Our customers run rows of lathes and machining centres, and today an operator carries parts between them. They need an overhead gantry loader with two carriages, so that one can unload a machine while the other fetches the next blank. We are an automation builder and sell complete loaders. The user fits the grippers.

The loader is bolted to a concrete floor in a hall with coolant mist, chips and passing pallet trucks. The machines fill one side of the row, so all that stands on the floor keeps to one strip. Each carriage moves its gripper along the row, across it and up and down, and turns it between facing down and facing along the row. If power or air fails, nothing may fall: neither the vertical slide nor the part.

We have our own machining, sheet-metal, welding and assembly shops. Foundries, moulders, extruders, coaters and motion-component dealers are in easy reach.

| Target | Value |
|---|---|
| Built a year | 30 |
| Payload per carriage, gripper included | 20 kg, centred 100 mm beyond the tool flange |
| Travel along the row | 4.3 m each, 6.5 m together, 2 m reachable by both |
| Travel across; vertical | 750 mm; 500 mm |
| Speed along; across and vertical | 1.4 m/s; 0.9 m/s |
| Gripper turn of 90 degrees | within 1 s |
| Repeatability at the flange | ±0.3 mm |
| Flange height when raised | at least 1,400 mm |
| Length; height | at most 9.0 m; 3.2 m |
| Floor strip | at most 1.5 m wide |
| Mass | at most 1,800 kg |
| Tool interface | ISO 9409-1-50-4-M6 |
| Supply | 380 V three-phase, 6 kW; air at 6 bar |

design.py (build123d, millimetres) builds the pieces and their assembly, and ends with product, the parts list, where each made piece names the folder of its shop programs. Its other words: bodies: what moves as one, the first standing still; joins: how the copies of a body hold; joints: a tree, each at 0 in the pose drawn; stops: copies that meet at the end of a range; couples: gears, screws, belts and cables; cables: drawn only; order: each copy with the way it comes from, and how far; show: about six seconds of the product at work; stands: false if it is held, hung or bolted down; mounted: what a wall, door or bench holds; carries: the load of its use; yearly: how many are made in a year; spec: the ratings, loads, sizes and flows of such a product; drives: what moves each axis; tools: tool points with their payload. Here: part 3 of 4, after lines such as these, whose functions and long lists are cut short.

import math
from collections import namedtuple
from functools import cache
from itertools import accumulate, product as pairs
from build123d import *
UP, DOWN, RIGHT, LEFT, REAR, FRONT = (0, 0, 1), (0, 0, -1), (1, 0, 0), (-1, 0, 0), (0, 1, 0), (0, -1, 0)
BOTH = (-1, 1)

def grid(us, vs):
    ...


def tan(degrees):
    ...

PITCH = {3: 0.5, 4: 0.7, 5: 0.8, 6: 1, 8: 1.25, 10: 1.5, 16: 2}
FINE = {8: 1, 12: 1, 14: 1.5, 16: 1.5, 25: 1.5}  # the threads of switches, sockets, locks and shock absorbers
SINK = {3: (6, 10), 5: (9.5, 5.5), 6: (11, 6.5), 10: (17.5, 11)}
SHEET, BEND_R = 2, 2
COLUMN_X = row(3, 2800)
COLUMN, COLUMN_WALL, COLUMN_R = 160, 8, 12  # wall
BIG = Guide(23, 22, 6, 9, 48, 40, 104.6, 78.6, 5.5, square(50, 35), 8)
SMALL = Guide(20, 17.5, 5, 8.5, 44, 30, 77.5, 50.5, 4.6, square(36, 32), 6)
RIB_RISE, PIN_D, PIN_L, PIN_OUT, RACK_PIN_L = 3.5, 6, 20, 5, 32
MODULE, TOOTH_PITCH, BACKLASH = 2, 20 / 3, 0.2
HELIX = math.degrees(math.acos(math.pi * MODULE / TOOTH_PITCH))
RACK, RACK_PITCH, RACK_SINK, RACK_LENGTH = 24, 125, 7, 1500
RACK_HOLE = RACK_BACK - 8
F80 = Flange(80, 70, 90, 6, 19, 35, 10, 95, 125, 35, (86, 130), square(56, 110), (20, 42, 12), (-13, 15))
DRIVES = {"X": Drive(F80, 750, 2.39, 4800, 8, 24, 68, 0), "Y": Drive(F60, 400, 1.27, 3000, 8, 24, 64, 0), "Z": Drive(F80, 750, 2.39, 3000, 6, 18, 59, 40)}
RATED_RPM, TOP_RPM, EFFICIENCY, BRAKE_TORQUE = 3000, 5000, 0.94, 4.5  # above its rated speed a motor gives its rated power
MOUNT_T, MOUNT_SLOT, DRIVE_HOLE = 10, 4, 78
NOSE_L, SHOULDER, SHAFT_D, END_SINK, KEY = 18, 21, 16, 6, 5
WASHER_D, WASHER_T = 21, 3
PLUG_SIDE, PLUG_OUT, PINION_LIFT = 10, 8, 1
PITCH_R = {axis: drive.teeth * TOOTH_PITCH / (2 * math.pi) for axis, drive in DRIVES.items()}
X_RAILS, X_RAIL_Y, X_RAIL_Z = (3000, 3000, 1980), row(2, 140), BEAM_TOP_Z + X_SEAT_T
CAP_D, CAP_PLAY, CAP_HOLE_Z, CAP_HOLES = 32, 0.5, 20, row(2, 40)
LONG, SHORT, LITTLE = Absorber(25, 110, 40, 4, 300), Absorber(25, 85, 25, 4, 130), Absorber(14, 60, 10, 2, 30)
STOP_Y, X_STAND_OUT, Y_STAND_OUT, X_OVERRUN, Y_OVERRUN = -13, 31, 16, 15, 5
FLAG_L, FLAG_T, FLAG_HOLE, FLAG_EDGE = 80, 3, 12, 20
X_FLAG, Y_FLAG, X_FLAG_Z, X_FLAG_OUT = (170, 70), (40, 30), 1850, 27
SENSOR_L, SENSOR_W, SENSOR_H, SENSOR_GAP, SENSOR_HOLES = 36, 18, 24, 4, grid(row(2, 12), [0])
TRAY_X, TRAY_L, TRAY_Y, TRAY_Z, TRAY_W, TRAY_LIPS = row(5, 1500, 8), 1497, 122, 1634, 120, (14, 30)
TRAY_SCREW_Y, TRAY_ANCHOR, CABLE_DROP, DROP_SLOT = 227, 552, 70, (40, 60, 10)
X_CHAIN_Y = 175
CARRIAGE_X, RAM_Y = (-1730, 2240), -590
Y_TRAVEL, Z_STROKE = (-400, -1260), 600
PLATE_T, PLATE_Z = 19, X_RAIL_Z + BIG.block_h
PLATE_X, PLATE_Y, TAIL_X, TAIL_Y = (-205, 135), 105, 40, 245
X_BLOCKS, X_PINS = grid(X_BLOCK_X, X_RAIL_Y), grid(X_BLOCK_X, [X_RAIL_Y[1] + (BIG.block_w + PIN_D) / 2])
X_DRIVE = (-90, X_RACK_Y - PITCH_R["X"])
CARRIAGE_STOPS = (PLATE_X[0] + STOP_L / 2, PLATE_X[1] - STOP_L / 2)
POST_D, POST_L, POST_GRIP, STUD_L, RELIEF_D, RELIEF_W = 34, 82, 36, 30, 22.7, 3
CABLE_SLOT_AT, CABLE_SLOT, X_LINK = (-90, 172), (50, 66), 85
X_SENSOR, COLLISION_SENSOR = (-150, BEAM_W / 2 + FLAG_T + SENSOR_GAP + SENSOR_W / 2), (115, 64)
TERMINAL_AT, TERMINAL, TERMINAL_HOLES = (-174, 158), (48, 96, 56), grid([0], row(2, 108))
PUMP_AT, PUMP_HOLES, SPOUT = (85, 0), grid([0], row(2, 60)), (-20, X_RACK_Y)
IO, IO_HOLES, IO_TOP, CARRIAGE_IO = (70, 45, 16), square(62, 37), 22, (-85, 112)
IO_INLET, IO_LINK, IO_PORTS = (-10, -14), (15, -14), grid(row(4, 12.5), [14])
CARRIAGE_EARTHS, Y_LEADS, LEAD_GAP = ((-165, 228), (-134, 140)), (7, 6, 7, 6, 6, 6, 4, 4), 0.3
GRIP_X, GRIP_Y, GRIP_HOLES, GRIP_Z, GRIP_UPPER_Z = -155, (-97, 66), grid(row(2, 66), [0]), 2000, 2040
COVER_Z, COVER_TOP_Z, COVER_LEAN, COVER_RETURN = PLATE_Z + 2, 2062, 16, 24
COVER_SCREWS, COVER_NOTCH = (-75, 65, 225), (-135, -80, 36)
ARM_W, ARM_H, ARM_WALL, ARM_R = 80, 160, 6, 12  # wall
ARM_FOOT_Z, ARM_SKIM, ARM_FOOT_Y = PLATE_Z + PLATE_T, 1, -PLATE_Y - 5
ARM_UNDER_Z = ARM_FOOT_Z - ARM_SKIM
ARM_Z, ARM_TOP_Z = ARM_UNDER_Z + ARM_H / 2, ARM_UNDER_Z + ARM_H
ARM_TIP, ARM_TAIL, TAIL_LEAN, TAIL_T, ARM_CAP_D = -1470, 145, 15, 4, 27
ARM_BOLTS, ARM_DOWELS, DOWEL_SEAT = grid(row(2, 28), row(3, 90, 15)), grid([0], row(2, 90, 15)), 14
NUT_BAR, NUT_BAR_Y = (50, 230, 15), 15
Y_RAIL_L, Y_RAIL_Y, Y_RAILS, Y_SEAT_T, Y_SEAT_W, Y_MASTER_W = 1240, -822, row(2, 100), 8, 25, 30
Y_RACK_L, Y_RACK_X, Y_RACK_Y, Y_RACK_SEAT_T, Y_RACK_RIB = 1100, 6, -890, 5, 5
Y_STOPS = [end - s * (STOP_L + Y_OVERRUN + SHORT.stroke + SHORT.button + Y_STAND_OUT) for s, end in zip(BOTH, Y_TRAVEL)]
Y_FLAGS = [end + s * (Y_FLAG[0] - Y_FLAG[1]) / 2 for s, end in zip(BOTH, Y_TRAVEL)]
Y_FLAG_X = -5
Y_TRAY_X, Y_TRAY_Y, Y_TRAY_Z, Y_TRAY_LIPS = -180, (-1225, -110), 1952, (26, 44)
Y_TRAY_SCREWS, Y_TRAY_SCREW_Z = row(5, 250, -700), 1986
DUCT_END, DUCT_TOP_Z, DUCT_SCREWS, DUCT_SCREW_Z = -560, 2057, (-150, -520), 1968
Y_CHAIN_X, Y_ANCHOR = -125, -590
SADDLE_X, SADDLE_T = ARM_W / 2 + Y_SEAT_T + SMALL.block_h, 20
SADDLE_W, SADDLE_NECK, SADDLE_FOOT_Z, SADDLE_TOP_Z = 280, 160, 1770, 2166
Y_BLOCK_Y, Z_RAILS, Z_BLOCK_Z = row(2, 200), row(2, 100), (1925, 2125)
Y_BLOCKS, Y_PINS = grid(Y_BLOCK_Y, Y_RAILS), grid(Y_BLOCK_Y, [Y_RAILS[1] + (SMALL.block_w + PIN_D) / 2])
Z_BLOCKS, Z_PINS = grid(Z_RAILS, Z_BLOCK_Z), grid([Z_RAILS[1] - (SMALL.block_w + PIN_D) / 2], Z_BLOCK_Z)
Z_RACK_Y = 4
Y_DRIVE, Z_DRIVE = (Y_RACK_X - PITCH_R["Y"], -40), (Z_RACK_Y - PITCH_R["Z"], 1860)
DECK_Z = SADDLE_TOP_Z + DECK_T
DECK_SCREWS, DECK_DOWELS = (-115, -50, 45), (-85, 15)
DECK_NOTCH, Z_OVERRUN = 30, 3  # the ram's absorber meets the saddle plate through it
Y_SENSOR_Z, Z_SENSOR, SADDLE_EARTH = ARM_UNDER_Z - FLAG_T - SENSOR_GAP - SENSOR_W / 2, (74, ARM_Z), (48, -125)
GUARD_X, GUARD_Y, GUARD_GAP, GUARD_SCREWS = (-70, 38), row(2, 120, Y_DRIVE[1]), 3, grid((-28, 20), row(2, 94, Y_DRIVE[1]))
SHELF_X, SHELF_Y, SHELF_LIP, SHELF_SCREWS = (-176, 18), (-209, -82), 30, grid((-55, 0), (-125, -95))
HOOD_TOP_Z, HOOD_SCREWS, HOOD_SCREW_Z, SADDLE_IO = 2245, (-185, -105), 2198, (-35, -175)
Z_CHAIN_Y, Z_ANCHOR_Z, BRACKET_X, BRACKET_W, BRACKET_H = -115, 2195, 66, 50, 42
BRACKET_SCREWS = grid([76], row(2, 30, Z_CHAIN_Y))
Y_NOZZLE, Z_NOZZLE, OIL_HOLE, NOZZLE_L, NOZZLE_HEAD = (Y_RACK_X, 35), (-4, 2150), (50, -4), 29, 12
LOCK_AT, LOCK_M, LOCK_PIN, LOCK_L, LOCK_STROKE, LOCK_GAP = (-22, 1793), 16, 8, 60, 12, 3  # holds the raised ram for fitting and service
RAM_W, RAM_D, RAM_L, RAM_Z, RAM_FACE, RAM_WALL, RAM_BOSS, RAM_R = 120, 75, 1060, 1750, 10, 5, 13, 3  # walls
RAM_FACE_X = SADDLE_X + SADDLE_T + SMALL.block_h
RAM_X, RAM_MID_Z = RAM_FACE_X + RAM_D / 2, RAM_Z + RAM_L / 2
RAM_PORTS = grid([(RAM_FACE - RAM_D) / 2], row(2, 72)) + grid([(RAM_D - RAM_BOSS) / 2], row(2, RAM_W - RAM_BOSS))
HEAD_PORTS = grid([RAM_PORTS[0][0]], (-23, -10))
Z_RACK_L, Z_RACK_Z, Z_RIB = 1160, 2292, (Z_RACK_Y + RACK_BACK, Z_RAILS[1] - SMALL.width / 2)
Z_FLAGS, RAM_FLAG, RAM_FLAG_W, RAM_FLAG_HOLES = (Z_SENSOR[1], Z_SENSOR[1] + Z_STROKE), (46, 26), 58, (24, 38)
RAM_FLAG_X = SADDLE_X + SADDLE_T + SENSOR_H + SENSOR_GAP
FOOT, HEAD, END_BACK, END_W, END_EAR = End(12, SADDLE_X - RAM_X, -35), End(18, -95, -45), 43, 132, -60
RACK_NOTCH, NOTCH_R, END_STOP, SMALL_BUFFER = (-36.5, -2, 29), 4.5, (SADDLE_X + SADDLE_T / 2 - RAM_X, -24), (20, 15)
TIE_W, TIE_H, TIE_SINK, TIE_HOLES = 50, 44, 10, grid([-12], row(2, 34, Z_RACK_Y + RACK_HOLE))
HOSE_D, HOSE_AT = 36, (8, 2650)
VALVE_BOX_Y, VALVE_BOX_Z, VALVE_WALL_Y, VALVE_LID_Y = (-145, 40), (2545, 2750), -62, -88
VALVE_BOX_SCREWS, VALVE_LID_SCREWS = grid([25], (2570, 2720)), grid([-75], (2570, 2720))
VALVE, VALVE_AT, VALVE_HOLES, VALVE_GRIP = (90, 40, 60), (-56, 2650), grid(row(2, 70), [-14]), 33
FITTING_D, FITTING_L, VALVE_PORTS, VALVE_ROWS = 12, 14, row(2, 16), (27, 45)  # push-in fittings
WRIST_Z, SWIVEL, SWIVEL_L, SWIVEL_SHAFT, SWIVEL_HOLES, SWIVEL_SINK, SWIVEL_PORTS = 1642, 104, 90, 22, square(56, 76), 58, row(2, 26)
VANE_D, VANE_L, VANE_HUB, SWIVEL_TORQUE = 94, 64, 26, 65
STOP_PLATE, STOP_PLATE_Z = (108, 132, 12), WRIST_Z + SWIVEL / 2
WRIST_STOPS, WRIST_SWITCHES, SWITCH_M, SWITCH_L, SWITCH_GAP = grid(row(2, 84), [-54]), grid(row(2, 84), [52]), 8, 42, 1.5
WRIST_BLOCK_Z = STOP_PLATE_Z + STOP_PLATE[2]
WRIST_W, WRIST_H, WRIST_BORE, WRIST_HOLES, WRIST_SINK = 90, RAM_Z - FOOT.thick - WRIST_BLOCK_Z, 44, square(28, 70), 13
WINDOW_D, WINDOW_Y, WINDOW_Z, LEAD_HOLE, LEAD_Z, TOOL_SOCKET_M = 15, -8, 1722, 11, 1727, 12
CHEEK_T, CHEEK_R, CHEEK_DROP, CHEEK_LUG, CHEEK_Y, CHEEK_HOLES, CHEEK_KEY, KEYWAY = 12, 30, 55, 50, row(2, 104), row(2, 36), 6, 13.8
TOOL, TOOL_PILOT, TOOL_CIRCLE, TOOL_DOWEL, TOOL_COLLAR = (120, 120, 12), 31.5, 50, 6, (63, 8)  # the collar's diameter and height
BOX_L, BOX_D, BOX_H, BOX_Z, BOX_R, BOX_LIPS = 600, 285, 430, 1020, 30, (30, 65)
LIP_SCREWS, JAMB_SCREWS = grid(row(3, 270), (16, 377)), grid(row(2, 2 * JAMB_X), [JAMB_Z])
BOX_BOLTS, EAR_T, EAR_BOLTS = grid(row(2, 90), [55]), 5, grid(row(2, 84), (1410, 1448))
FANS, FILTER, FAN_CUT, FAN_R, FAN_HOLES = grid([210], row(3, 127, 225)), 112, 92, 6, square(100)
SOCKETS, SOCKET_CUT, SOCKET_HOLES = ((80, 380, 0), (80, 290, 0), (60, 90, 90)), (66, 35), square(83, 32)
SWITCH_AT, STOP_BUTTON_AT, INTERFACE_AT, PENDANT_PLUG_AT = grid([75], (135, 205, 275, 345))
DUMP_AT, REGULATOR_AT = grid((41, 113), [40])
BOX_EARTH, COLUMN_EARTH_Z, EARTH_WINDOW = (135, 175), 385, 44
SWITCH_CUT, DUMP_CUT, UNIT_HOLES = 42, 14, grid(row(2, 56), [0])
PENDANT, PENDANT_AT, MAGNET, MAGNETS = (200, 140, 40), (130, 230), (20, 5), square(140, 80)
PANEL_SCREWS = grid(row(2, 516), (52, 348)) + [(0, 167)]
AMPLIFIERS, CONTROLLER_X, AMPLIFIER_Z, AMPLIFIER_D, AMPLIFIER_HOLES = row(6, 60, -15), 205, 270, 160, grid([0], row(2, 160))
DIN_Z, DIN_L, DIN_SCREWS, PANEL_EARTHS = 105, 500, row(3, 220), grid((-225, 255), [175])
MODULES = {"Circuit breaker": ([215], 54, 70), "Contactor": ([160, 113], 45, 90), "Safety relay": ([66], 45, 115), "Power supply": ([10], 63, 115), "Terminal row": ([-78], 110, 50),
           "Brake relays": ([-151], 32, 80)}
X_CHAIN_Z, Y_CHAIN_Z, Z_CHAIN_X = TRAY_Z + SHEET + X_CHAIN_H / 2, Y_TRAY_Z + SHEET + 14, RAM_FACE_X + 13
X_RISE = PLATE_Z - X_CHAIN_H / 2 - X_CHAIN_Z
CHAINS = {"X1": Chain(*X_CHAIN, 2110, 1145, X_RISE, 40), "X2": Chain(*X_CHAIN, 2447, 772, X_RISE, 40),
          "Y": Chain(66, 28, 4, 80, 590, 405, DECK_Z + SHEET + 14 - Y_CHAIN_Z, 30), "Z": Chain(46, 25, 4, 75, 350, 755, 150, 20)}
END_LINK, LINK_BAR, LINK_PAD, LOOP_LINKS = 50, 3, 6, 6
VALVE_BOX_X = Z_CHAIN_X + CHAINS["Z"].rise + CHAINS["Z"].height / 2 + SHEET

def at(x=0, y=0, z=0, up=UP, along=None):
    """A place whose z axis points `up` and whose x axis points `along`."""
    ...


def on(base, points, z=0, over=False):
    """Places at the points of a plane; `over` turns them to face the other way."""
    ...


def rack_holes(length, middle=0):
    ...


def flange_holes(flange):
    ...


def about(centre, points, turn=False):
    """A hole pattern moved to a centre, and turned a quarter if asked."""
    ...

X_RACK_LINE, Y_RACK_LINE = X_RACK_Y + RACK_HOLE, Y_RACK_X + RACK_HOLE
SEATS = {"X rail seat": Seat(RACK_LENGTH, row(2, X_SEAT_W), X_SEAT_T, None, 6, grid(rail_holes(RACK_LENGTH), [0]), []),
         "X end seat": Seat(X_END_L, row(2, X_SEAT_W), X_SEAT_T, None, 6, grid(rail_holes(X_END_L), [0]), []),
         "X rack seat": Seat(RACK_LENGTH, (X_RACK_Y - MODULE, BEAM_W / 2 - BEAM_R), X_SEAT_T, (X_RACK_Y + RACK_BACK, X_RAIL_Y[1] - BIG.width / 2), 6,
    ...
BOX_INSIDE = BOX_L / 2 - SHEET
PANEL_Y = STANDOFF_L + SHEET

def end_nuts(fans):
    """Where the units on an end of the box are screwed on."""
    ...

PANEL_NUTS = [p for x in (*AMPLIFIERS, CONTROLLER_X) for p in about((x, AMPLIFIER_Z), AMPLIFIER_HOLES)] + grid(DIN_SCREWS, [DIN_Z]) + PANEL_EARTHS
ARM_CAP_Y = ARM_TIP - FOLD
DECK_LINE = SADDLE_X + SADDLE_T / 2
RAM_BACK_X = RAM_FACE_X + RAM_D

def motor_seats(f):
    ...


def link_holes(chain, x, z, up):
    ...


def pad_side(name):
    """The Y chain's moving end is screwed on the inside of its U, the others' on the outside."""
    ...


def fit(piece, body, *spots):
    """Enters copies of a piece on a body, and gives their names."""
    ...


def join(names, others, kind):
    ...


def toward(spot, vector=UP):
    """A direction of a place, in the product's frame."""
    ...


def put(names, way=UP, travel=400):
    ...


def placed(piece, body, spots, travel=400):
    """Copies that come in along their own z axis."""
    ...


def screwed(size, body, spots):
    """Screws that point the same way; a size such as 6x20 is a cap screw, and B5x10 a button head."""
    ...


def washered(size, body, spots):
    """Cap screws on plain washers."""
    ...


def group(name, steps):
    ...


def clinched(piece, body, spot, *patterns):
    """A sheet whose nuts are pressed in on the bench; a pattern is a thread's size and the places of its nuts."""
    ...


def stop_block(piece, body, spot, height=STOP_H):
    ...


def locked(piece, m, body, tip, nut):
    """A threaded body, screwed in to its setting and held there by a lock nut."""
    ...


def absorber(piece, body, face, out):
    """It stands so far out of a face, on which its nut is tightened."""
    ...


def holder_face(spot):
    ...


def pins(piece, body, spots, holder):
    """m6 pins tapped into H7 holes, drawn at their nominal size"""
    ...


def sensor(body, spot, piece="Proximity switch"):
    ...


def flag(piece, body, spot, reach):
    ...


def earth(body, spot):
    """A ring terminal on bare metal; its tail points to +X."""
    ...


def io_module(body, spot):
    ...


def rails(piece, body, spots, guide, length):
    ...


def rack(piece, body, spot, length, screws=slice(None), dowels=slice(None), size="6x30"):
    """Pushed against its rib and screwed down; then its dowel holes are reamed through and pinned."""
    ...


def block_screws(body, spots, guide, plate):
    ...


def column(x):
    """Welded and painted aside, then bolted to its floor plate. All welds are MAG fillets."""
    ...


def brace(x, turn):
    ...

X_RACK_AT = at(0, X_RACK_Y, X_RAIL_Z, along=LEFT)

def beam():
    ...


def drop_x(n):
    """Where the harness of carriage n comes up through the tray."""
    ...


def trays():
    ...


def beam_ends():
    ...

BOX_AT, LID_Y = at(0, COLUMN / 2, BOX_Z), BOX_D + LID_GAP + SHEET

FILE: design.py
PENDANT_SPOT = BOX_AT * at(PENDANT_AT[0], LID_Y, PENDANT_AT[1], REAR, LEFT)


def on_panel(x, z):
    return BOX_AT * at(x, PANEL_Y, z, REAR, LEFT)


def on_end(side, u, v, turn=0):
    return BOX_AT * at(side * BOX_L / 2, u, v, (side, 0, 0), (0, side, 0)) * Rot(Z=turn)


def control_box():
    near, far, plate = BOX_AT * at(-BOX_L / 2, up=RIGHT), BOX_AT * at(BOX_INSIDE, up=RIGHT), BOX_AT * at(0, PANEL_Y, 0, FRONT)
    shell = clinched("Box shell", "frame", BOX_AT, (4, [BOX_AT * at(x, BOX_D - SHEET, z, FRONT) for x, z in LIP_SCREWS]))
    jambs = [clinched("Box jamb", "frame", spot, (4, [spot * Pos(Z=SHEET)])) for spot in [BOX_AT * at(x, BOX_D, z, FRONT) for x, z in JAMB_SCREWS]]
    fan_end = clinched("Fan end", "frame", near, (4, on(near, end_nuts(True), SHEET)))
    switch_end = clinched("Switch end", "frame", far, (4, on(far, end_nuts(False), over=True)), (4, on(far, [BOX_EARTH], SHEET)))
    ears = fit("Box ear", "frame", *[at(x, 0, BOX_Z + BOX_H, RIGHT) for x in (-COLUMN / 2 - EAR_T, COLUMN / 2)])
    studs = fit("Standoff", "frame", *[BOX_AT * at(x, 0, z, REAR) for x, z in PANEL_SCREWS])
    join(shell.sheet, fan_end.sheet + switch_end.sheet + ears, "weld")
    join(studs, shell.sheet, "press")
    welded = put(shell.group) + put(studs, FRONT) + put(fan_end.group, LEFT) + put(switch_end.group, RIGHT) + put(ears)
    steps = shell.steps + fan_end.steps + switch_end.steps
    for jamb, end in zip(jambs, (fan_end, switch_end)):
        join(jamb.sheet, shell.sheet + end.sheet, "weld")
        steps += jamb.steps
        welded += put(jamb.group, REAR)
    steps += group("box", welded) + put(["@box"], REAR)
    for s in BOTH:
        steps += screwed("B8x16", "frame", [at(s * (COLUMN / 2 + EAR_T), y, z, (s, 0, 0)) for y, z in EAR_BOLTS])
    steps += screwed("B8x12", "frame", [BOX_AT * at(x, SHEET, z, REAR) for x, z in BOX_BOLTS])
    steps += earth("frame", BOX_AT * at(0, 0, COLUMN_EARTH_Z, REAR)) + earth("frame", BOX_AT * at(BOX_INSIDE, *BOX_EARTH, LEFT, FRONT))

    panel = clinched("Mounting panel", "frame", plate, (4, on(plate, PANEL_NUTS, SHEET)))
    rail = fit("DIN rail", "frame", on_panel(0, DIN_Z))
    wired = put(panel.group) + put(rail, REAR) + screwed("B4x6", "frame", [on_panel(x, DIN_Z) * Pos(Z=1) for x in DIN_SCREWS])
    for name, (xs, _, _) in MODULES.items():
        for x in xs:
            module = fit(name, "frame", on_panel(x, DIN_Z))
            join(module, rail, "clamp")
            wired += put(module, LEFT, 600)
    wired += placed("Servo drive", "frame", [on_panel(x, AMPLIFIER_Z) for x in AMPLIFIERS]) + placed("Motion controller", "frame", [on_panel(CONTROLLER_X, AMPLIFIER_Z)])
    wired += screwed("B4x8", "frame", [hole for x in (*AMPLIFIERS, CONTROLLER_X) for hole in on(on_panel(x, AMPLIFIER_Z), AMPLIFIER_HOLES, 4)])
    wired += [step for spot in PANEL_EARTHS for step in earth("frame", on_panel(*spot))]
    steps += panel.steps + group("panel", wired) + put(["@panel"], REAR) + screwed("B5x10", "frame", [on_panel(x, z) for x, z in PANEL_SCREWS])

    units = [("Filter fan", -1, FANS, FAN_HOLES, 12), ("Outlet filter", 1, FANS, FAN_HOLES, 12), ("Socket", -1, SOCKETS[:2], SOCKET_HOLES, 4),
             ("Mains socket", -1, SOCKETS[2:], SOCKET_HOLES, 4), ("Socket", 1, [INTERFACE_AT, PENDANT_PLUG_AT], SOCKET_HOLES, 4)]
    units += [(piece, 1, [spot], UNIT_HOLES, 4) for piece, spot in (("Main switch", SWITCH_AT), ("Stop button", STOP_BUTTON_AT), ("Air regulator", REGULATOR_AT), ("Dump valve", DUMP_AT))]
    for piece, side, spots, holes, grip in units:
        spots = [on_end(side, *p) for p in spots]
        steps += placed(piece, "frame", spots, 100) + screwed(f"B4x{grip + 4}", "frame", [hole for spot in spots for hole in on(spot, holes, grip)])
    steps += placed("Plug", "frame", [on_end(-1, *p) for p in SOCKETS[:2]], 100) + placed("Mains plug", "frame", [on_end(-1, *SOCKETS[2])], 100)
    steps += placed("Plug", "frame", [on_end(1, *PENDANT_PLUG_AT)], 100)

    outside = BOX_AT * at(0, LID_Y, 0, FRONT)
    lid, gasket, pendant = fit("Box lid", "frame", outside), fit("Lid gasket", "frame", outside * Pos(Z=SHEET)), fit("Teach pendant", "frame", PENDANT_SPOT)
    join(gasket, lid, "glue")
    magnets = fit("Pendant magnet", "frame", *on(PENDANT_SPOT, MAGNETS))
    join(magnets, pendant, "glue")
    join(magnets, lid, "magnet")
    steps += group("lid", put(lid) + put(gasket, FRONT)) + put(["@lid"], REAR) + group("pendant", put(pendant) + put(magnets, FRONT, 20))
    return steps + screwed("B4x10", "frame", on(outside, LIP_SCREWS + JAMB_SCREWS, over=True)) + put(["@pendant"], REAR)


JOINTS, COUPLES, MOTORS, FACES = [], [], [], {}


def drive(axis, n, body, rack_at, pinion_at):
    """Motor, reducer and pinion are built up on their plate, and slid into mesh along the rack's teeth."""
    d, name, r = DRIVES[axis], f"{axis}{n}", PITCH_R[axis]
    f, pinion, rotor = d.flange, f"{name} pinion", f"{name} rotor"
    along = (rack_at.inverse() * Pos(pinion_at)).position.X
    face = FACES[name] = rack_at * Pos(along, r, d.reach + PINION_LIFT)
    shaft, motor = face * Rot(Z=-math.degrees((along - PINION_LIFT * tan(HELIX)) / r)), face * Pos(Z=f.reducer_l)
    out, back = toward(face), toward(face, DOWN)
    case, output, sun = fit(f"{axis} reducer", body, face), fit(f"{axis} reducer output", pinion, shaft), fit(f"{axis} reducer input", rotor, face)
    housing, turning = fit(f"{axis} motor", body, motor), fit(f"{axis} rotor", rotor, motor)
    inside = fit(f"{axis} stator", body, motor) + fit(f"{axis} encoder", body, motor * Pos(Z=f.body_l + d.brake_l))
    inside += fit("Z brake", body, motor * Pos(Z=f.body_l)) if d.brake_l else []
    inside += fit(f"{axis} motor bearing", body, *[motor * Pos(Z=z) for z in motor_seats(f)])
    case += fit(f"{axis} output bearing", body, *[face * Pos(Z=z) for z in f.seats]) + fit(f"{axis} output seal", body, face * Pos(Z=-NOSE_L))
    gear = fit(f"{axis} pinion", pinion, shaft)
    join(sun, turning, "clamp")
    steps = put(fit(f"Reducer plate {f.side}", body, face * Pos(Z=-MOUNT_T))) + put(case + output + sun, out)
    steps += screwed(f"{f.screw}x16", body, on(face, flange_holes(f), SINK[f.screw][1] - MOUNT_T, over=True))
    steps += put(housing + turning + inside, out) + screwed(f"{f.screw}x20", body, on(motor, flange_holes(f), f.lip))
    steps += put(gear, back) + placed("Pinion washer", pinion, [shaft * at(z=END_SINK - d.reach, up=DOWN)])
    end_screw = screwed("B5x12", pinion, [shaft * at(z=END_SINK - d.reach - WASHER_T, up=DOWN)])
    join(end_screw[0]["put"], output, "glue")  # thread locker
    steps += end_screw
    skew = RACK * tan(HELIX)
    path = [toward(face, move) for move in ((skew, 0, RACK), (-skew, 0, 0), (0, 0, 400))]
    JOINTS.extend({"name": part, "type": "hinge", "on": body, "moves": part, "at": list(face.position), "axis": out} for part in (pinion, rotor))
    COUPLES.append({"follows": pinion, "drive": name, "ratio": 360 / (d.teeth * TOOTH_PITCH), "between": [gear[0], f"{axis} rack-{1 if axis == 'X' else n}"]})
    COUPLES.append({"follows": rotor, "drive": pinion, "ratio": d.ratio, "between": sun + output, "unit": True})
    thrust = d.torque * RATED_RPM / d.rpm * d.ratio * EFFICIENCY / r * 1000
    MOTORS.append({"joint": name, "by": housing + turning, "rated": round(thrust), "peak": round(3 * thrust), "speed": round(d.rpm / 60 / d.ratio * d.teeth * TOOTH_PITCH), "brake": bool(d.brake_l)})
    return group(f"{name} drive", steps) + [{"put": [f"@{name} drive"], "path": path}] + washered("6x20", body, on(face, f.slots))


def origins(n):
    """Where carriage n and its saddle stand."""
    return at(CARRIAGE_X[n - 1]), at(CARRIAGE_X[n - 1], RAM_Y)


def carriage(n):
    body, here, way = f"carriage {n}", origins(n)[0], (LEFT, RIGHT)[n - 1]
    top = here * Pos(Z=ARM_FOOT_Z)
    tube = fit("Arm tube", body, here * Pos(Z=ARM_Z))
    seats = [fit(piece, body, here * at(ARM_W / 2, Y_RAIL_Y, ARM_Z + z, RIGHT))[0] for piece, z in zip(("Y rail seat", "Y master seat"), Y_RAILS)]
    strip = fit("Y rack seat", body, here * at(Y_RACK_LINE, Y_RACK_Y, ARM_TOP_Z, along=REAR))
    tail = fit("Arm tail", body, here * at(0, ARM_TAIL, ARM_Z, (0, 1, tan(TAIL_LEAN))))
    bar = fit("Nut bar", body, here * Pos(0, NUT_BAR_Y, ARM_UNDER_Z + ARM_WALL))
    # The nut bar is welded only at its rear end, through the open tail; the arm's bolts clamp the rest
    join(seats + strip + tail + bar, tube, "weld")
    steps = group(f"arm {n}", put(tube) + put(seats, RIGHT) + put(strip) + put(bar, REAR) + put(tail, REAR))

    plate = fit("Carriage plate", body, here * Pos(Z=PLATE_Z))
    bench = put(plate) + pins("Dowel 8", body, on(top, ARM_DOWELS, 1 - DOWEL_SEAT), plate) + pins("Dowel 6", body, on(here, X_PINS, PLATE_Z - PIN_OUT + PIN_L, over=True), plate)
    bench += put([f"@arm {n}"]) + screwed("10x30", body, on(here, ARM_BOLTS, PLATE_Z + SINK[10][1], over=True))
    for s, x in zip(BOTH, CARRIAGE_STOPS):
        holder = here * at(x, STOP_Y, PLATE_Z, DOWN, (s, 0, 0))
        face, out = holder_face(holder), X_STAND_OUT
        bench += stop_block("Absorber block", body, holder)
        if (n, s) == (2, -1):
            bench += placed("Buffer post", body, [face], 40)
            face, out = face * Pos(Z=POST_L), LONG.length - POST_GRIP
        bench += absorber("Long absorber", body, face, out)
    steps += group(body, bench + sensor(body, here * at(*X_SENSOR, PLATE_Z, DOWN)))

    blocks = [here * at(x, y, X_RAIL_Z, along=RIGHT if x > 0 else LEFT) for x, y in X_BLOCKS]
    for pair in (blocks[2:], blocks[:2])[::way[0] * -1]:
        steps += put(fit("X block", body, *pair), way, 2700)
    steps += put([f"@{body}"]) + block_screws(body, blocks, BIG, PLATE_T) + drive("X", n, body, X_RACK_AT, (here * Pos(X_DRIVE)).position)
    grips = [("Cord grip", (GRIP_X, y), GRIP_HOLES, "B4x10") for y in GRIP_Y]
    for piece, spot, holes, size in (("Terminal box", TERMINAL_AT, TERMINAL_HOLES, "B4x10"), *grips, ("Oil pump", PUMP_AT, PUMP_HOLES, "B5x12")):
        steps += placed(piece, body, [top * Pos(spot)]) + screwed(size, body, on(top * Pos(spot), holes, 4))
    steps += io_module(body, top * Pos(CARRIAGE_IO)) + earth(body, top * Pos(CARRIAGE_EARTHS[0])) + earth(body, top * at(*CARRIAGE_EARTHS[1], along=FRONT))
    if n == 1:  # it looks at the cover of carriage 2
        steps += sensor(body, top * Pos(COLLISION_SENSOR), "Collision sensor")

    steps += rails("Y rail", body, [here * at(ARM_W / 2 + Y_SEAT_T, Y_RAIL_Y, ARM_Z + z, RIGHT) for z in Y_RAILS], SMALL, Y_RAIL_L)
    steps += rack("Y rack", body, y_rack_at(n), Y_RACK_L)
    for y in Y_FLAGS:
        steps += flag("Switch flag", body, here * at(Y_FLAG_X, y, ARM_UNDER_Z, DOWN), Y_FLAG)
    for s, y in zip(BOTH, Y_STOPS):
        holder = here * at(ARM_W / 2, y, ARM_Z, RIGHT, (0, s, 0))
        steps += stop_block("Absorber block", body, holder) + absorber("Short absorber", body, holder_face(holder), Y_STAND_OUT)
    tray = clinched("Y tray", body, here * Pos(Z=Y_TRAY_Z), (4, [here * at(Y_TRAY_X + SHEET, y, DUCT_SCREW_Z, RIGHT) for y in DUCT_SCREWS]))
    steps += tray.steps + put(tray.group, LEFT)
    return steps + screwed("B5x8", body, [here * at(-ARM_W / 2 - SHEET, y, Y_TRAY_SCREW_Z, LEFT) for y in Y_TRAY_SCREWS])


def y_rack_at(n):
    return origins(n)[0] * at(Y_RACK_X, Y_RACK_Y, ARM_TOP_Z + Y_RACK_SEAT_T, along=REAR)


def z_rack_at(n):
    return origins(n)[1] * at(RAM_FACE_X, Z_RACK_Y, Z_RACK_Z, LEFT, DOWN)


def ram(n):
    """Built on the bench, with its guide blocks run on to the rails and its head."""
    body, here = f"ram {n}", origins(n)[1]
    middle, top_z = here * Pos(RAM_X), RAM_Z + RAM_L
    head_z, nose_z = top_z + HEAD.thick, SADDLE_TOP_Z + Z_STROKE + Z_OVERRUN + SHORT.button + SHORT.stroke
    tube = fit("Ram", body, middle * Pos(Z=RAM_Z))
    bench = put(tube) + rails("Z rail", body, [here * at(RAM_FACE_X, y, RAM_MID_Z, LEFT, DOWN) for y in Z_RAILS], SMALL, RAM_L)
    for k in (1, 0):
        bench += put(fit("Small block", f"saddle {n}", *z_blocks(n)[k::2]), DOWN, 500)
    bench += placed("Ram head", body, [middle * Pos(Z=top_z)]) + screwed("5x25", body, on(middle, RAM_PORTS + HEAD_PORTS, head_z - SINK[5][1]))
    bench += placed("Rack tie", body, [middle * Pos(Z=head_z)]) + screwed("6x50", body, on(middle, TIE_HOLES, head_z + TIE_H - TIE_SINK))
    bench += rack("Z rack", body, z_rack_at(n), Z_RACK_L, screws=slice(-1), dowels=slice(1, None))
    bench += locked("Short absorber", SHORT.m, body, middle * at(*END_STOP, nose_z, DOWN), middle * at(*END_STOP, head_z))
    bench += put(fit("Ram flag", body, *[here * Pos(RAM_FLAG_X, RAM_W / 2, z) for z in Z_FLAGS]), REAR, 40)
    bench += screwed("B4x8", body, [here * at(RAM_FLAG_X + x, RAM_W / 2 + FLAG_T, z, REAR) for x, z in grid(RAM_FLAG_HOLES, Z_FLAGS)])
    valve = here * at(RAM_BACK_X + SHEET, *VALVE_AT, RIGHT, UP)
    box = clinched("Valve box", body, here * Pos(RAM_BACK_X, 0, VALVE_BOX_Z[0]), (4, [here * at(VALVE_BOX_X - SHEET, y, z, LEFT) for y, z in VALVE_LID_SCREWS]))
    bench += put(box.group, RIGHT) + screwed("B4x8", body, [here * at(RAM_BACK_X + SHEET, y, z, RIGHT) for y, z in VALVE_BOX_SCREWS])
    bush = fit("Hose bush", body, here * at(RAM_BACK_X + SHEET, *HOSE_AT, RIGHT))
    join(bush, tube, "snap")
    bench += put(bush, RIGHT, 30) + [{"put": fit("Air valve", body, valve), "path": [(0, 16, 0), (200, 0, 0)]}] + screwed("4x40", body, on(valve, VALVE_HOLES, VALVE_GRIP))
    return box.steps + group(body, bench)


def z_blocks(n):
    return [origins(n)[1] * at(RAM_FACE_X, y, z, LEFT, UP if z > ARM_Z else DOWN) for y, z in Z_BLOCKS]


def saddle(n):
    """The plate is screwed to the Z blocks while these stand on their rails, and goes on to the Y blocks with the ram locked in it."""
    body, here = f"saddle {n}", origins(n)[1]
    back = lambda y, z, along=None: here * at(SADDLE_X, y, z, LEFT, along)
    plate = fit("Saddle plate", body, here * at(SADDLE_X, 0, ARM_Z, RIGHT))
    bench = put(plate) + pins("Dowel 6", body, on(here, grid([DECK_LINE], DECK_DOWELS), SADDLE_TOP_Z - PIN_L / 2), plate)
    bench += pins("Dowel 6", body, [back(y, ARM_Z + z) * Pos(Z=PIN_OUT - PIN_L) for y, z in Y_PINS], plate)
    bench += pins("Dowel 6", body, [here * at(SADDLE_X + SADDLE_T + PIN_OUT - PIN_L, y, z, RIGHT) for y, z in Z_PINS], plate)
    bench += stop_block("Stop block", body, back(0, ARM_Z)) + sensor(body, back(0, Y_SENSOR_Z)) + sensor(body, here * at(SADDLE_X + SADDLE_T, *Z_SENSOR, RIGHT, UP))
    nose = here * at(RAM_FACE_X - LOCK_GAP, *LOCK_AT, RIGHT)
    lock = fit("Ram lock", body, nose) + fit("Ram lock pin", f"lock pin {n}", nose)
    bench += put(lock, LEFT, 80) + placed(f"Lock nut M{LOCK_M}", body, [here * at(SADDLE_X + SADDLE_T, *LOCK_AT, RIGHT)], 60) + placed("Oil nozzle", body, [back(*Z_NOZZLE)], 40)
    JOINTS.append({"name": f"lock {n}", "type": "slide", "on": body, "moves": f"lock pin {n}", "at": list(nose.position), "axis": RIGHT, "range": [0, LOCK_STROKE], "holds_by": lock})
    steps = group(body, bench) + group(f"slide {n}", put([f"@ram {n}"]) + put([f"@{body}"], LEFT) + block_screws(body, z_blocks(n), SMALL, SADDLE_T))

    y_blocks = [here * at(ARM_W / 2 + Y_SEAT_T, y, ARM_Z + z, RIGHT, REAR if y > 0 else FRONT) for y, z in Y_BLOCKS]
    for pair in (y_blocks[2:], y_blocks[:2]):
        steps += put(fit("Small block", body, *pair), FRONT, 1100)
    steps += put([f"@slide {n}"], RIGHT) + block_screws(body, y_blocks, SMALL, SADDLE_T)
    under, top = here * Pos(Z=SADDLE_TOP_Z), here * Pos(Z=DECK_Z)
    deck = placed("Saddle deck", body, [under]) + put(fit("Pinion guard", body, under), DOWN) + screwed("B4x8", body, on(under, GUARD_SCREWS, -SHEET, over=True))
    steps += group(f"deck {n}", deck + placed("Oil tee", body, [top * Pos(Y_NOZZLE)], 40)) + put([f"@deck {n}"])
    steps += screwed("6x16", body, on(here, grid([DECK_LINE], DECK_SCREWS), DECK_Z - SINK[6][1]))
    steps += drive("Y", n, body, y_rack_at(n), (here * Pos(Y_DRIVE)).position) + drive("Z", n, body, z_rack_at(n), (here * Pos(0, *Z_DRIVE)).position)
    shelf = clinched("Chain shelf", body, top, (3, on(top, about(SADDLE_IO, IO_HOLES), over=True)), (4, [here * at(SHELF_X[0] + SHEET, y, HOOD_SCREW_Z, RIGHT) for y in HOOD_SCREWS]))
    steps += shelf.steps + put(shelf.group) + placed("Chain bracket", body, [top]) + screwed("B5x12", body, on(top, SHELF_SCREWS + BRACKET_SCREWS, SHEET))
    return steps + io_module(body, top * Pos(*SADDLE_IO, SHEET)) + earth(body, top * at(*SADDLE_EARTH, along=LEFT))


STOPS = []


def wrist(n):
    body, hand, middle = f"ram {n}", f"wrist {n}", origins(n)[1] * Pos(RAM_X)
    foot_z, stop_z = RAM_Z - FOOT.thick, WRIST_Z + CHEEK_R
    foot = put(fit("Ram foot", body, middle * Pos(Z=foot_z))) + placed("Small buffer", body, on(middle, [END_STOP], RAM_Z), 40)
    steps = group(f"ram foot {n}", foot) + put([f"@ram foot {n}"], DOWN) + screwed("5x20", body, on(middle, RAM_PORTS, foot_z + SINK[5][1], over=True))
    steps += put(fit("Wrist block", body, middle * Pos(Z=WRIST_BLOCK_Z)), DOWN) + screwed("6x30", body, on(middle, WRIST_HOLES, WRIST_BLOCK_Z + WRIST_SINK, over=True))
    steps += screwed("6x30", body, [z_rack_at(n) * at(rack_holes(Z_RACK_L)[-1], -RACK_HOLE, RACK - RACK_SINK)])
    steps += placed("Tool socket", body, [middle * at(RAM_D / 2, 0, WINDOW_Z, RIGHT)], 30)
    bench = put(fit("Stop plate", body, middle * Pos(Z=STOP_PLATE_Z)))
    for piece, m, points, gap in (("Wrist absorber", LITTLE.m, WRIST_STOPS, LITTLE.button), ("Wrist switch", SWITCH_M, WRIST_SWITCHES, SWITCH_GAP)):
        for point in points:
            bench += locked(piece, m, body, middle * at(*point, stop_z + gap, DOWN), middle * at(*point, WRIST_BLOCK_Z))
    steps += group(f"wrist stops {n}", bench) + put([f"@wrist stops {n}"], DOWN)
    pivot = middle * Pos(Z=WRIST_Z)
    swivel = fit("Swivel", body, pivot) + fit("Swivel shaft", hand, pivot * at(up=REAR, along=DOWN))
    steps += put(swivel, DOWN) + screwed("6x70", body, on(pivot, SWIVEL_HOLES, SWIVEL_SINK - SWIVEL / 2, over=True))
    for s, y in zip(BOTH, CHEEK_Y):
        steps += put(fit("Cheek", hand, pivot * at(0, y - CHEEK_T / 2, 0, REAR, DOWN)), (0, s, 0), 60)
    tool = pivot * Pos(Z=-CHEEK_DROP - TOOL[2])
    steps += put(fit("Tool flange", hand, tool), DOWN) + screwed("6x20", hand, on(tool, grid(CHEEK_HOLES, CHEEK_Y), SINK[6][1], over=True))
    # The swivel stands only at its two ends, where the air holds a cheek on an absorber
    MOTORS.append({"joint": f"B{n}", "by": swivel, "rated": SWIVEL_TORQUE, "peak": SWIVEL_TORQUE, "speed": 180})
    STOPS.extend({"joint": f"B{n}", "at": angle, "between": [f"Cheek-{2 * n - 1}", f"Wrist absorber-{2 * n - 1 + k}"]} for k, angle in enumerate((0, 90)))
    return steps


def chain_at(axis, n):
    """The start of a chain's loop, with x toward the loop and z across it; and the bodies at its two ends."""
    car, sad = origins(n)
    if axis == "X":
        s = BOTH[n - 1]
        return f"X{n}", at(TRAY_X[n] + TRAY_ANCHOR + s * CHAINS[f"X{n}"].run, X_CHAIN_Y, X_CHAIN_Z, along=(s, 0, 0)), "frame", f"carriage {n}"
    if axis == "Y":
        return "Y", car * at(Y_CHAIN_X, Y_ANCHOR - CHAINS["Y"].run, Y_CHAIN_Z, along=FRONT), f"carriage {n}", f"saddle {n}"
    return "Z", sad * at(Z_CHAIN_X, Z_CHAIN_Y, Z_ANCHOR_Z - CHAINS["Z"].run, RIGHT, DOWN), f"saddle {n}", f"ram {n}"


def lay_chain(axis, n, *path):
    """Lays a chain in its place and screws its fixed end down."""
    name, spot, fixed, moving = chain_at(axis, n)
    chain = CHAINS[name]
    steps = [{"put": fit(f"{name} chain run", fixed, spot) + fit(f"{name} chain loop", moving, spot), "path": list(path)}]
    return steps + screwed("B5x8", fixed, [spot * hole for hole in link_holes(chain, -chain.run, -chain.height / 2 - SHEET, DOWN)])


def chains_and_covers(n):
    car, sad = origins(n)
    steps = lay_chain("Y", n, (0, 0, 40), (-300, 0, 0)) + lay_chain("Z", n, (0, 0, -160), (0, -300, 0))
    for axis in DRIVES:
        name, spot, _, moving = chain_at(axis, n)
        chain, side = CHAINS[name], pad_side(name)
        if axis == "X":
            steps += placed("Button screw M5x12", moving, [spot * hole for hole in link_holes(chain, -chain.back, chain.rise + chain.height / 2 - LINK_PAD, DOWN)], 80)
        else:
            steps += screwed("B5x8", moving, [spot * hole for hole in link_holes(chain, -chain.back, chain.rise + side * (chain.height / 2 + SHEET), (0, 0, side))])
    for piece, body, spot, way, holes in (
            ("Carriage cover", f"carriage {n}", car * Pos(Z=COVER_Z), LEFT, [car * at(PLATE_X[0] - SHEET, y, PLATE_Z + PLATE_T / 2, LEFT) for y in COVER_SCREWS]),
            ("Duct cover", f"carriage {n}", car * Pos(Z=Y_TRAY_Z), LEFT, [car * at(Y_TRAY_X - SHEET, y, DUCT_SCREW_Z, LEFT) for y in DUCT_SCREWS]),
            ("Chain hood", f"saddle {n}", sad * Pos(Z=DECK_Z), UP, [sad * at(SHELF_X[0] - SHEET, y, HOOD_SCREW_Z, LEFT) for y in HOOD_SCREWS]),
            ("Valve lid", f"ram {n}", sad * Pos(RAM_BACK_X, 0, VALVE_BOX_Z[0]), RIGHT, [sad * at(VALVE_BOX_X + SHEET, y, z, RIGHT) for y, z in VALVE_LID_SCREWS])):
        steps += put(fit(piece, body, spot), way) + screwed("B4x8", body, holes)
    steps += put(fit("Arm cap", f"carriage {n}", car * at(0, ARM_CAP_Y, ARM_Z, REAR, UP)), FRONT)
    return steps + screwed("B5x8", f"carriage {n}", [car * at(ARM_W / 2 + SHEET, ARM_CAP_Y + CAP_HOLE_Z, ARM_Z + z, RIGHT) for z in CAP_HOLES])


# Every screw on a carriage, saddle, ram or wrist is set with medium thread locker; only the pinions' are listed as glued
ORDER = [step for x in COLUMN_X for step in column(x)]
ORDER += brace(COLUMN_X[0], 0) + brace(COLUMN_X[0], -90) + brace(COLUMN_X[2], 0) + brace(COLUMN_X[2], 90)
ORDER += beam() + control_box() + trays()
for number in (1, 2):
    ORDER += lay_chain("X", number, (0, 0, 500)) + carriage(number) + ram(number) + saddle(number) + wrist(number) + chains_and_covers(number)
ORDER += beam_ends()

# ---------------------------------------------------------------- cables and hoses

LUG_TAIL = 14

LANES = [edge - (d + LEAD_GAP + sum(Y_LEADS) + len(Y_LEADS) * LEAD_GAP) / 2 for d, edge in zip(Y_LEADS, accumulate(d + LEAD_GAP for d in Y_LEADS))]


def cable(d, *legs, finish="black rubber"):
    """A lead through corners, which are rounded. A leg is (body, place, corners); a corner may bring its own radius."""
    corners = [(body, (spot * Pos(p[:3])).position, p[3] if len(p) > 3 else 3.3 * d) for body, spot, points in legs for p in points]
    ways = [(b[1] - a[1]).normalized() for a, b in zip(corners, corners[1:])]
    stops = [(*corners[0][:2], ways[0])]
    for (body, point, radius), before, after in zip(corners[1:], ways, ways[1:]):
        cut = radius * tan(before.get_angle(after) / 2)
        stops += [(body, point - before * cut, before), (body, point + after * cut, after)]
    stops.append((*corners[-1][:2], ways[-1]))
    stops = stops[:1] + [b for a, b in zip(stops, stops[1:]) if (b[1] - a[1]).length > 0.5]
    return {"d": d, "finish": finish, "through": [[body, [round(v, 1) for v in point], [round(v, 3) for v in way]] for body, point, way in stops]}


def through_chain(axis, n, lane):
    """The two legs of a lead in an energy chain, so far from its middle."""
    name, spot, fixed, moving = chain_at(axis, n)
    chain = CHAINS[name]
    y, r = lane * (-1 if name == "X1" else 1), chain.radius
    slope = math.degrees(math.atan((chain.rise - 2 * r) / chain.back))
    loop = [(r, y, 0, r), (r, y, r + r * tan(45 - slope / 2), r), (END_LINK / 2 - chain.back, y, chain.rise)]
    return (fixed, spot, [(-chain.run, y, 0)]), (moving, spot, loop)


def to_motor(name, body, side, down):
    """The last leg of a power lead (side 1) or an encoder lead (side -1), from so far above the reducer's face."""
    d = DRIVES[name[0]]
    f = d.flange
    plug = f.reducer_l + f.body_l + (-26 if side > 0 else d.brake_l + 1)
    return body, FACES[name], [(side * PLUG_SIDE, f.side / 2 + PLUG_OUT, z) for z in (down, plug)]


def to_module(body, spot, socket, rise):
    """The last leg of a lead that comes down on one of an I/O module's sockets."""
    return body, spot, [(*socket, rise), (*socket, IO_TOP)]


def up_to_chain(n, lane, floor):
    """Along the floor, up through the tray and along the X chain."""
    return ("frame", at(), floor + [(drop_x(n), X_CHAIN_Y + lane, X_CHAIN_Z)]), *through_chain("X", n, lane)


def harness(n, lane, core):
    """From its place in the gland of a plug on the control box, in a loop over the floor to the carriage."""
    x, y = drop_x(n), X_CHAIN_Y + lane
    plug = ("frame", on_end(-1, *SOCKETS[n - 1]), [(*core, 65), (*core, 136 - 14 * n + core[1])])
    floor = [(-430, y, 12, 200), (x, y, 12, 200)] if n == 1 else [(-410, y + 125, 12, 150), (x, y + 125, 12, 150), (x, y, 1000, 150)]
    return plug, *up_to_chain(n, lane, floor)


def air_line(n, lane):
    """From under the dump valve to the harness, which it follows."""
    x, y, port = drop_x(n), X_CHAIN_Y + lane, 10 * BOTH[n - 1]
    floor = [(345, 270, 500, 100), (345, 270, 6, 100), (-430, 270, 6, 100), (-600, y, 6, 100), (x, y, 6, 200)] if n == 1 else [(330, y, 800, 60), (x, y, 800, 60)]
    return ("frame", on_end(1, *DUMP_AT), [(port, -20, 26), (port, -100, 26)]), *up_to_chain(n, lane, floor)


def carriage_leads(n):
    (car, sad), c, s = origins(n), f"carriage {n}", f"saddle {n}"
    lower, upper = car * Pos(*CARRIAGE_IO, ARM_FOOT_Z), sad * Pos(*SADDLE_IO, DECK_Z + SHEET)
    (tx, ty), (tw, tl, th), slot = TERMINAL_AT, TERMINAL, CABLE_SLOT_AT[0]
    y_power, y_encoder, z_power, z_encoder, air, link, ground, oil = LANES
    rising = lambda lane, z: [(slot, X_CHAIN_Y + lane, X_CHAIN_Z + X_RISE), (slot, X_CHAIN_Y + lane, z)]
    onward = lambda lane: ((c, car, [(GRIP_X + lane, -130, GRIP_Z), (Y_CHAIN_X + lane, -330, GRIP_Z), (Y_CHAIN_X + lane, -480, Y_CHAIN_Z)]), *through_chain("Y", n, lane))
    to_saddle = lambda lane: ((c, car, [(GRIP_X + lane, ty - tl / 2, GRIP_Z)]), *onward(lane))
    upper_tier = lambda lane: [(GRIP_X + lane, 135, GRIP_UPPER_Z), (GRIP_X + lane, 40, GRIP_UPPER_Z), (GRIP_X + lane, -40, GRIP_Z)]
    back = lambda leg: (*leg[:2], leg[2][::-1])
    shelf_z, z_face = Y_CHAIN_Z + CHAINS["Y"].rise, FACES[f"Z{n}"].position.X - CARRIAGE_X[n - 1]

    # Trunks, and the earth from plate to deck
    leads = [cable(d, *harness(n, lane, core), (c, car, rising(lane, 2008) + [(tx + tw / 2, X_CHAIN_Y + lane, 2008)])) for d, lane, core in ((13, 17, (6.5, 0)), (10, 5, (-3, 7)))]
    leads.append(cable(7, *harness(n, -14, (-5, -5)), (c, car, rising(-14, 2020)), to_module(c, lower, IO_INLET, 62)))
    (x, y), (u, v), lug_z = *CARRIAGE_EARTHS, ARM_FOOT_Z + 2
    leads.append(cable(4, *harness(n, -22, (-10.5, 0)), (c, car, rising(-22, 1975) + [(-125, 165, 1975), (-125, y, 1975), (x + LUG_TAIL, y, lug_z)]), finish="green plastic"))
    to_deck = [(Y_CHAIN_X + ground, SADDLE_EARTH[1], shelf_z), (15, SADDLE_EARTH[1], shelf_z), (SADDLE_EARTH[0] - LUG_TAIL, SADDLE_EARTH[1], DECK_Z + 2)]
    leads.append(cable(4, (c, car, [(u, v - LUG_TAIL, lug_z), (GRIP_X + ground, 92, GRIP_Z)]), *onward(ground), (s, sad, to_deck), finish="green plastic"))

    # Motors and encoders
    for d, side, x, lane in ((7, 1, tx - 12, y_power), (6, -1, tx + 12, z_power)):
        y = FACES[f"X{n}"].position.Y - F80.side / 2 - PLUG_OUT
        over = [(x, 135, ARM_FOOT_Z + th), (x, 135, GRIP_UPPER_Z), (GRIP_X + lane, 85, GRIP_UPPER_Z), (GRIP_X + lane, y, GRIP_UPPER_Z)]
        leads.append(cable(d, (c, car, over), to_motor(f"X{n}", c, side, GRIP_UPPER_Z - ARM_FOOT_Z - MOUNT_T)))
    for d, side, lane in ((7, 1, y_power), (6, -1, y_encoder)):
        bend = (s, sad, [(Y_CHAIN_X + lane, Y_DRIVE[1] + side * PLUG_SIDE, shelf_z)])
        leads.append(cable(d, *to_saddle(lane), bend, to_motor(f"Y{n}", s, side, 14)))
    for d, side, lane, x in ((7, 1, z_power, 106), (6, -1, z_encoder, 118)):
        y, z = -98 + 4 * side, Z_DRIVE[1] - side * PLUG_SIDE
        down = [(Y_CHAIN_X + lane, y, shelf_z), (10, y, 2205), (60, -81, 2205), (x, -81, 2205), (x, -81, 1960), (x, -92, z), (z_face - 40, -92, z)]
        leads.append(cable(d, *to_saddle(lane), (s, sad, down), to_motor(f"Z{n}", s, side, 100)))

    # Air and the bus, through all three chains to the valve terminal
    valve_x, valve_top, arch_z = RAM_BACK_X + SHEET + VALVE[2] / 3, VALVE_AT[1] + VALVE[0] / 2, 2733
    to_ram = lambda lane, z: ((s, sad, [(Z_CHAIN_X, Z_CHAIN_Y + lane, 2238)]), *through_chain("Z", n, lane),
                              (f"ram {n}", sad, [(Z_CHAIN_X + CHAINS["Z"].rise, Z_CHAIN_Y + lane, arch_z), *[(valve_x, VALVE_AT[0] + lane, v) for v in (arch_z, z)]]))
    leads.append(cable(6, *air_line(n, -5), (c, car, rising(-5, GRIP_UPPER_Z) + upper_tier(air)), *onward(air),
                       (s, sad, [(Y_CHAIN_X + air, Z_CHAIN_Y + 5, shelf_z), (-20, Z_CHAIN_Y + 5, 2232)]), *to_ram(5, valve_top + FITTING_L)))
    leads.append(cable(6, back(to_module(c, lower, IO_LINK, 46)), (c, car, [(GRIP_X + link, 98, GRIP_Z + 5), (GRIP_X + link, 75, GRIP_Z)]), *onward(link),
                       (s, sad, [(Y_CHAIN_X + link, -135, shelf_z), (-75, -135, 2226)]), to_module(s, upper, IO_INLET, 46)))
    leads.append(cable(6, back(to_module(s, upper, IO_LINK, 52)), (s, sad, [(50, Z_CHAIN_Y - 8, 2232)]), *to_ram(-8, valve_top)))

    # Oil, to the tee over the Y rack and on to the nozzle at the Z rack
    (x, y), (u, v), z = Y_NOZZLE, OIL_HOLE, DECK_Z + NOZZLE_HEAD - 4
    from_pump = [(PUMP_AT[0], 23, 1985), (PUMP_AT[0], 200, 1985), (-60, 200, 2030)]
    leads.append(cable(4, (c, car, from_pump + upper_tier(oil)), *onward(oil), (s, sad, [(Y_CHAIN_X + oil, y, shelf_z), (-40, y, z), (x - NOZZLE_HEAD, y, z)]), finish="clear"))
    onto_rack = [(x + NOZZLE_HEAD, y, z), (u, y, z), (u, v, z + 8), (u, v, Z_NOZZLE[1]), (SADDLE_X - NOZZLE_HEAD, *Z_NOZZLE)]
    leads.append(cable(4, (s, sad, onto_rack), finish="clear"))

    # Switches and oil pump; the Y switch's lead rises on the ram's side of the saddle, clear of the arm's flags and stops
    x, y, z = X_SENSOR[0] + SENSOR_L / 2, X_SENSOR[1], PLATE_Z - SENSOR_H / 2
    leads.append(cable(4, (c, car, [(x, y, z), (x + 27, y, z), (x + 27, 148, z), (x + 27, 148, 1999)]), to_module(c, lower, IO_PORTS[1], 40)))
    x, y = COLLISION_SENSOR
    for start, port, y in (([(PUMP_AT[0] - 26, 0, 1990), (45, 0, 1990)], 3, 178), ([(x - SENSOR_L / 2, y, 1969), (62, y, 1969)], 2, 186))[:3 - n]:
        around = [(start[-1][0], y, start[-1][2]), (-55, y, 1999)]
        leads.append(cable(4, (c, car, start + around), to_module(c, lower, IO_PORTS[port], 40)))
    x, (y, z) = SADDLE_X + SADDLE_T + 6, Z_SENSOR
    around = [(x, y + SENSOR_W / 2, z), (x, 100, z), (x, 100, 2200), (60, 72, 2200), (58, -70, 2200), (10, -120, 2218)]
    leads.append(cable(4, (s, sad, around), to_module(s, upper, IO_PORTS[0], 40)))
    around = [(SADDLE_X - 12, -SENSOR_L / 2, Y_SENSOR_Z), (SADDLE_X - 12, -110, Y_SENSOR_Z), (x, -155, Y_SENSOR_Z), (x, -155, 2218)]
    leads.append(cable(4, (s, sad, around), to_module(s, upper, IO_PORTS[3], 38)))
    return leads + ram_leads(n)


def ram_leads(n):
    """From the valve terminal, through the bush and down inside the ram."""
    def down(d, port, lane, spot, *rest, fitting=0, finish="black rubber"):
        x, z = RAM_D / 2 + SHEET + port[0], VALVE_AT[1] + port[1]
        start = [(x, VALVE_AT[0] + VALVE[1] / 2 + fitting, z), (x, lane, z), (spot[0], lane, z), (spot[0], lane, z - 100), (*spot, z - 300)]
        return cable(d, (f"ram {n}", origins(n)[1] * Pos(RAM_X), start + list(rest)), finish=finish)

    leads, y = [], HOSE_AT[0]
    for s, port, inlet, switch in zip(BOTH, VALVE_PORTS, SWIVEL_PORTS, WRIST_SWITCHES):
        leads.append(down(6, (VALVE_ROWS[1], port), y + 6, (0, inlet), (0, inlet, STOP_PLATE_Z + FITTING_L), fitting=FITTING_L, finish="blue plastic"))
        x, v = -9 - 3 * s, WINDOW_Y + 3 * s
        leads.append(down(4, (VALVE_ROWS[0], port), y - 7, (x, v), (x, v, WINDOW_Z), (-RAM_D / 2, v, WINDOW_Z), fitting=FITTING_L, finish="blue plastic"))
        x, out = 2.5 * s, WRIST_W / 2 + 15
        to_switch = [(x, 5, LEAD_Z), (x, out, LEAD_Z), (switch[0], out - 2, LEAD_Z + 2), (*switch, WRIST_Z + CHEEK_R + SWITCH_GAP + SWITCH_L)]
        leads.append(down(3, (26 + 10 * s, 0), y - 7 + 4 * s, (x, 5), *to_switch))
    return leads + [down(5, (55, 0), y + 11, (10, 0), (10, 0, WINDOW_Z), (RAM_D / 2 - 6, 0, WINDOW_Z))]


def box_leads():
    def wire(d, start, *rest, finish="black rubber"):
        return cable(d, ("frame", BOX_AT, [start, *rest]), finish=finish)

    def jumper(d, a, b, out=200):
        return wire(d, a, (a[0], out, a[2]), (b[0], out, b[2]), b)

    def to_side(d, a, b, out=200):
        x = b[0] - math.copysign(40, b[0])
        return wire(d, a, (a[0], out, a[2]), (x, out, a[2]), (x, *b[1:]), b)

    module = lambda name, dz=0, k=0: (MODULES[name][0][k], PANEL_Y + MODULES[name][2], DIN_Z + dz)
    front = lambda x, dz: (x + 4, PANEL_Y + AMPLIFIER_D, AMPLIFIER_Z + dz)
    socket = lambda k, du=0: (17 - BOX_L / 2, SOCKETS[k][0] + du, SOCKETS[k][1])
    far_socket = lambda spot, du: (BOX_L / 2 - 17, spot[0] + du, spot[1])
    switch = lambda spot: (BOX_L / 2 - 25, spot[0] + SWITCH_CUT / 2 - 1, spot[1])
    near_lug, far_lug = [(x - LUG_TAIL, PANEL_Y + 2, z) for x, z in PANEL_EARTHS]
    leads = [cable(12, ("frame", on_end(-1, *SOCKETS[2]), [(0, 0, 65), (0, 0, 108)]), ("frame", at(), [(-430, 420, 8, 150), (-430, 1100, 8)]))]
    leads.append(cable(8, ("frame", on_end(1, *REGULATOR_AT), [(20, 0, 26), (90, 0, 26)]), ("frame", at(), [(400, 330, 6, 100), (400, 1100, 6)]), finish="blue plastic"))
    leads.append(cable(8, ("frame", on_end(1, *REGULATOR_AT), [(-20, 0, 26)]), ("frame", on_end(1, *DUMP_AT), [(20, 0, 26)]), finish="blue plastic"))
    (x, z), y = PENDANT_AT, LID_Y + PENDANT[2] / 2
    leads.append(cable(8, ("frame", on_end(1, *PENDANT_PLUG_AT), [(0, 0, 65), (0, 0, 105)]), ("frame", BOX_AT, [(BOX_L / 2 + 105, y, 60, 60), (x, y, 60, 60), (x, y, z - PENDANT[1] / 2)])))
    leads.append(wire(8, socket(2), (-245, *SOCKETS[2][:2]), (-245, 150, 40), (BOX_L / 2 - 25, 150, 40), (BOX_L / 2 - 25, SWITCH_AT[0], 55), (BOX_L / 2 - 25, SWITCH_AT[0], SWITCH_AT[1] - 20)))
    for k, (u, v, _) in enumerate(SOCKETS):
        leads.append(wire(4, socket(k, -13), (-262, u - 13, v), (-245, 45, near_lug[2]), near_lug, finish="green plastic"))
    leads.append(wire(4, far_lug, (245, 40, 170), (275, 90, 170), (BOX_INSIDE - 2, BOX_EARTH[0] - LUG_TAIL, BOX_EARTH[1]), finish="green plastic"))
    leads.append(wire(4, far_lug, (240, 32, 200), (240, 32, COLUMN_EARTH_Z), (20, 32, COLUMN_EARTH_Z), (LUG_TAIL, 2, COLUMN_EARTH_Z), finish="green plastic"))
    leads += [jumper(6, module("Circuit breaker", -15), switch(SWITCH_AT), 135), jumper(4, module("Safety relay"), switch(STOP_BUTTON_AT), 170)]
    for a, b, dz in (("Circuit breaker", "Contactor", 15), ("Circuit breaker", "Power supply", 0), ("Power supply", "Terminal row", 15), ("Terminal row", "Safety relay", -15),
                     ("Safety relay", "Brake relays", 15)):
        leads.append(jumper(4, module(a, dz), module(b, dz), 160))
    leads.append(jumper(6, module("Contactor", 5), module("Contactor", 15, 1), 160))
    leads += [jumper(4, module("Safety relay", -10), module("Contactor", -15, k), 170) for k in (0, 1)]
    leads += [jumper(4, module("Terminal row", 10), front(CONTROLLER_X, -60)), jumper(4, module("Safety relay", 20), front(CONTROLLER_X, -20), 220)]
    for spot in (INTERFACE_AT, PENDANT_PLUG_AT):
        leads += [to_side(4, module("Safety relay", 8), far_socket(spot, -12)), to_side(5, front(CONTROLLER_X, -40), far_socket(spot, 12), 210)]
    leads.append(to_side(4, module("Safety relay", -20), (BOX_L / 2 - 14, *DUMP_AT), 180))
    leads += [to_side(6, module("Power supply", -15), (40 - BOX_L / 2, u - 44, v), 225) for u, v in FANS]
    for k, x in enumerate(AMPLIFIERS):
        leads += [jumper(5, module("Contactor", 5, 1), front(x, -60), 205), jumper(4, front(x, 60), front((*AMPLIFIERS, CONTROLLER_X)[k + 1], 50))]
        leads += [jumper(4, module("Terminal row", -8), front(x, -50), 195), jumper(4, module("Safety relay", 4), front(x, 35), 210)]  # control supply, and safe torque off
        leads += [to_side(d, front(x, dz + 8 * (k % 3)), socket(k // 3, du + 8 * (k % 3)), 215 + 15 * (k // 3)) for d, dz, du in ((7, -40, -26), (6, 5, 0))]
    for k in (0, 1):
        leads += [to_side(5, front(CONTROLLER_X, 20 * k), socket(k, 26), 250), to_side(4, module("Safety relay", 12), socket(k, 21), 255)]
        leads += [jumper(4, front(AMPLIFIERS[2 + 3 * k], -10), module("Brake relays", 6 * k), 225), to_side(4, module("Brake relays", -12 - 6 * k), socket(k, -4), 245)]
    return leads


# ---------------------------------------------------------------- the product

STEEL, SHEET_STEEL, ALLOY = "mild steel S235", "steel DC01", "aluminium 6061-T6"
WHITE, RED, BLACK = "#e8e9e4 paint", "#a3142e paint", "black plastic"


def made(material, finish, *names):
    return {name: {"folder": name.lower().replace(" ", "_"), "material": material, "finish": finish} for name in names}


def bought(text, material, finish, grams=None, threads=()):
    return {"bought": text, "material": material, "finish": finish, **({"grams": grams} if grams else {}), **({"threads": list(threads)} if threads else {})}


def threads(spots, m, depth, male=False, pitches=PITCH):
    return [{"male": male, "d": m, "pitch": pitches[m], "from": list(spot.position), "to": list((spot * Pos(Z=-depth)).position)} for spot in spots]


def fine(m, length, male=True, spots=(at(),)):
    return threads(spots, m, length, male, FINE)


PIECES = {
    **made(STEEL, WHITE, "Floor plate", "Foot plate", "End column", "Middle column", "Front strut", "Rear strut", "Foot rib", "Head gusset", "Head plate", "Brace tube", "Brace pad",
           "Brace shoe", "Near beam", "Far beam", *SEATS, "Tray hanger", "Box ear", "Carriage plate", "Arm tube", "Nut bar", "Arm tail"),
    **made(SHEET_STEEL, WHITE, "Tray", "Anchor tray", "End tray", "Box shell", "Fan end", "Switch end", "Box jamb", "Box lid", "Carriage cover", "Y tray", "Duct cover", "Chain shelf",
           "Chain hood", "Chain bracket"),
    **made(SHEET_STEEL, RED, "Beam cap", "Arm cap", "Valve box", "Valve lid"),
    **made(SHEET_STEEL, "black paint", "Pinion guard"),
    **made(SHEET_STEEL, "zinc steel", "Mounting panel"),
    **made(STEEL, "zinc steel", "Switch flag", "Flat flag", "Angle flag", "Ram flag", "Beam stop", "Stop plate", "Cheek"),
    **made(STEEL, "blackened steel", "Stop block", "Absorber block", "Reducer plate 80", "Reducer plate 60"),
    **made("free-cutting steel 11SMnPb30", "blackened steel", "Buffer post", "Pinion washer"),
    **made(ALLOY, "aluminium", "Saddle plate", "Saddle deck", "Ram head", "Ram foot", "Rack tie", "Wrist block", "Tool flange"),
    **made("aluminium 6063-T6", WHITE, "Ram"),
    **{f"{axis} rail": bought(f"profile guide rail {kind}, {length} long", "bearing steel 100Cr6", finish) for axis, kind, length, finish in (
        ("X", "HGR25", X_RAILS[0], "#55585a steel"), ("Short X", "HGR25", X_RAILS[-1], "#55585a steel"), ("Y", "HGR20", Y_RAIL_L, "steel"), ("Z", "HGR20", RAM_L, "steel"))},
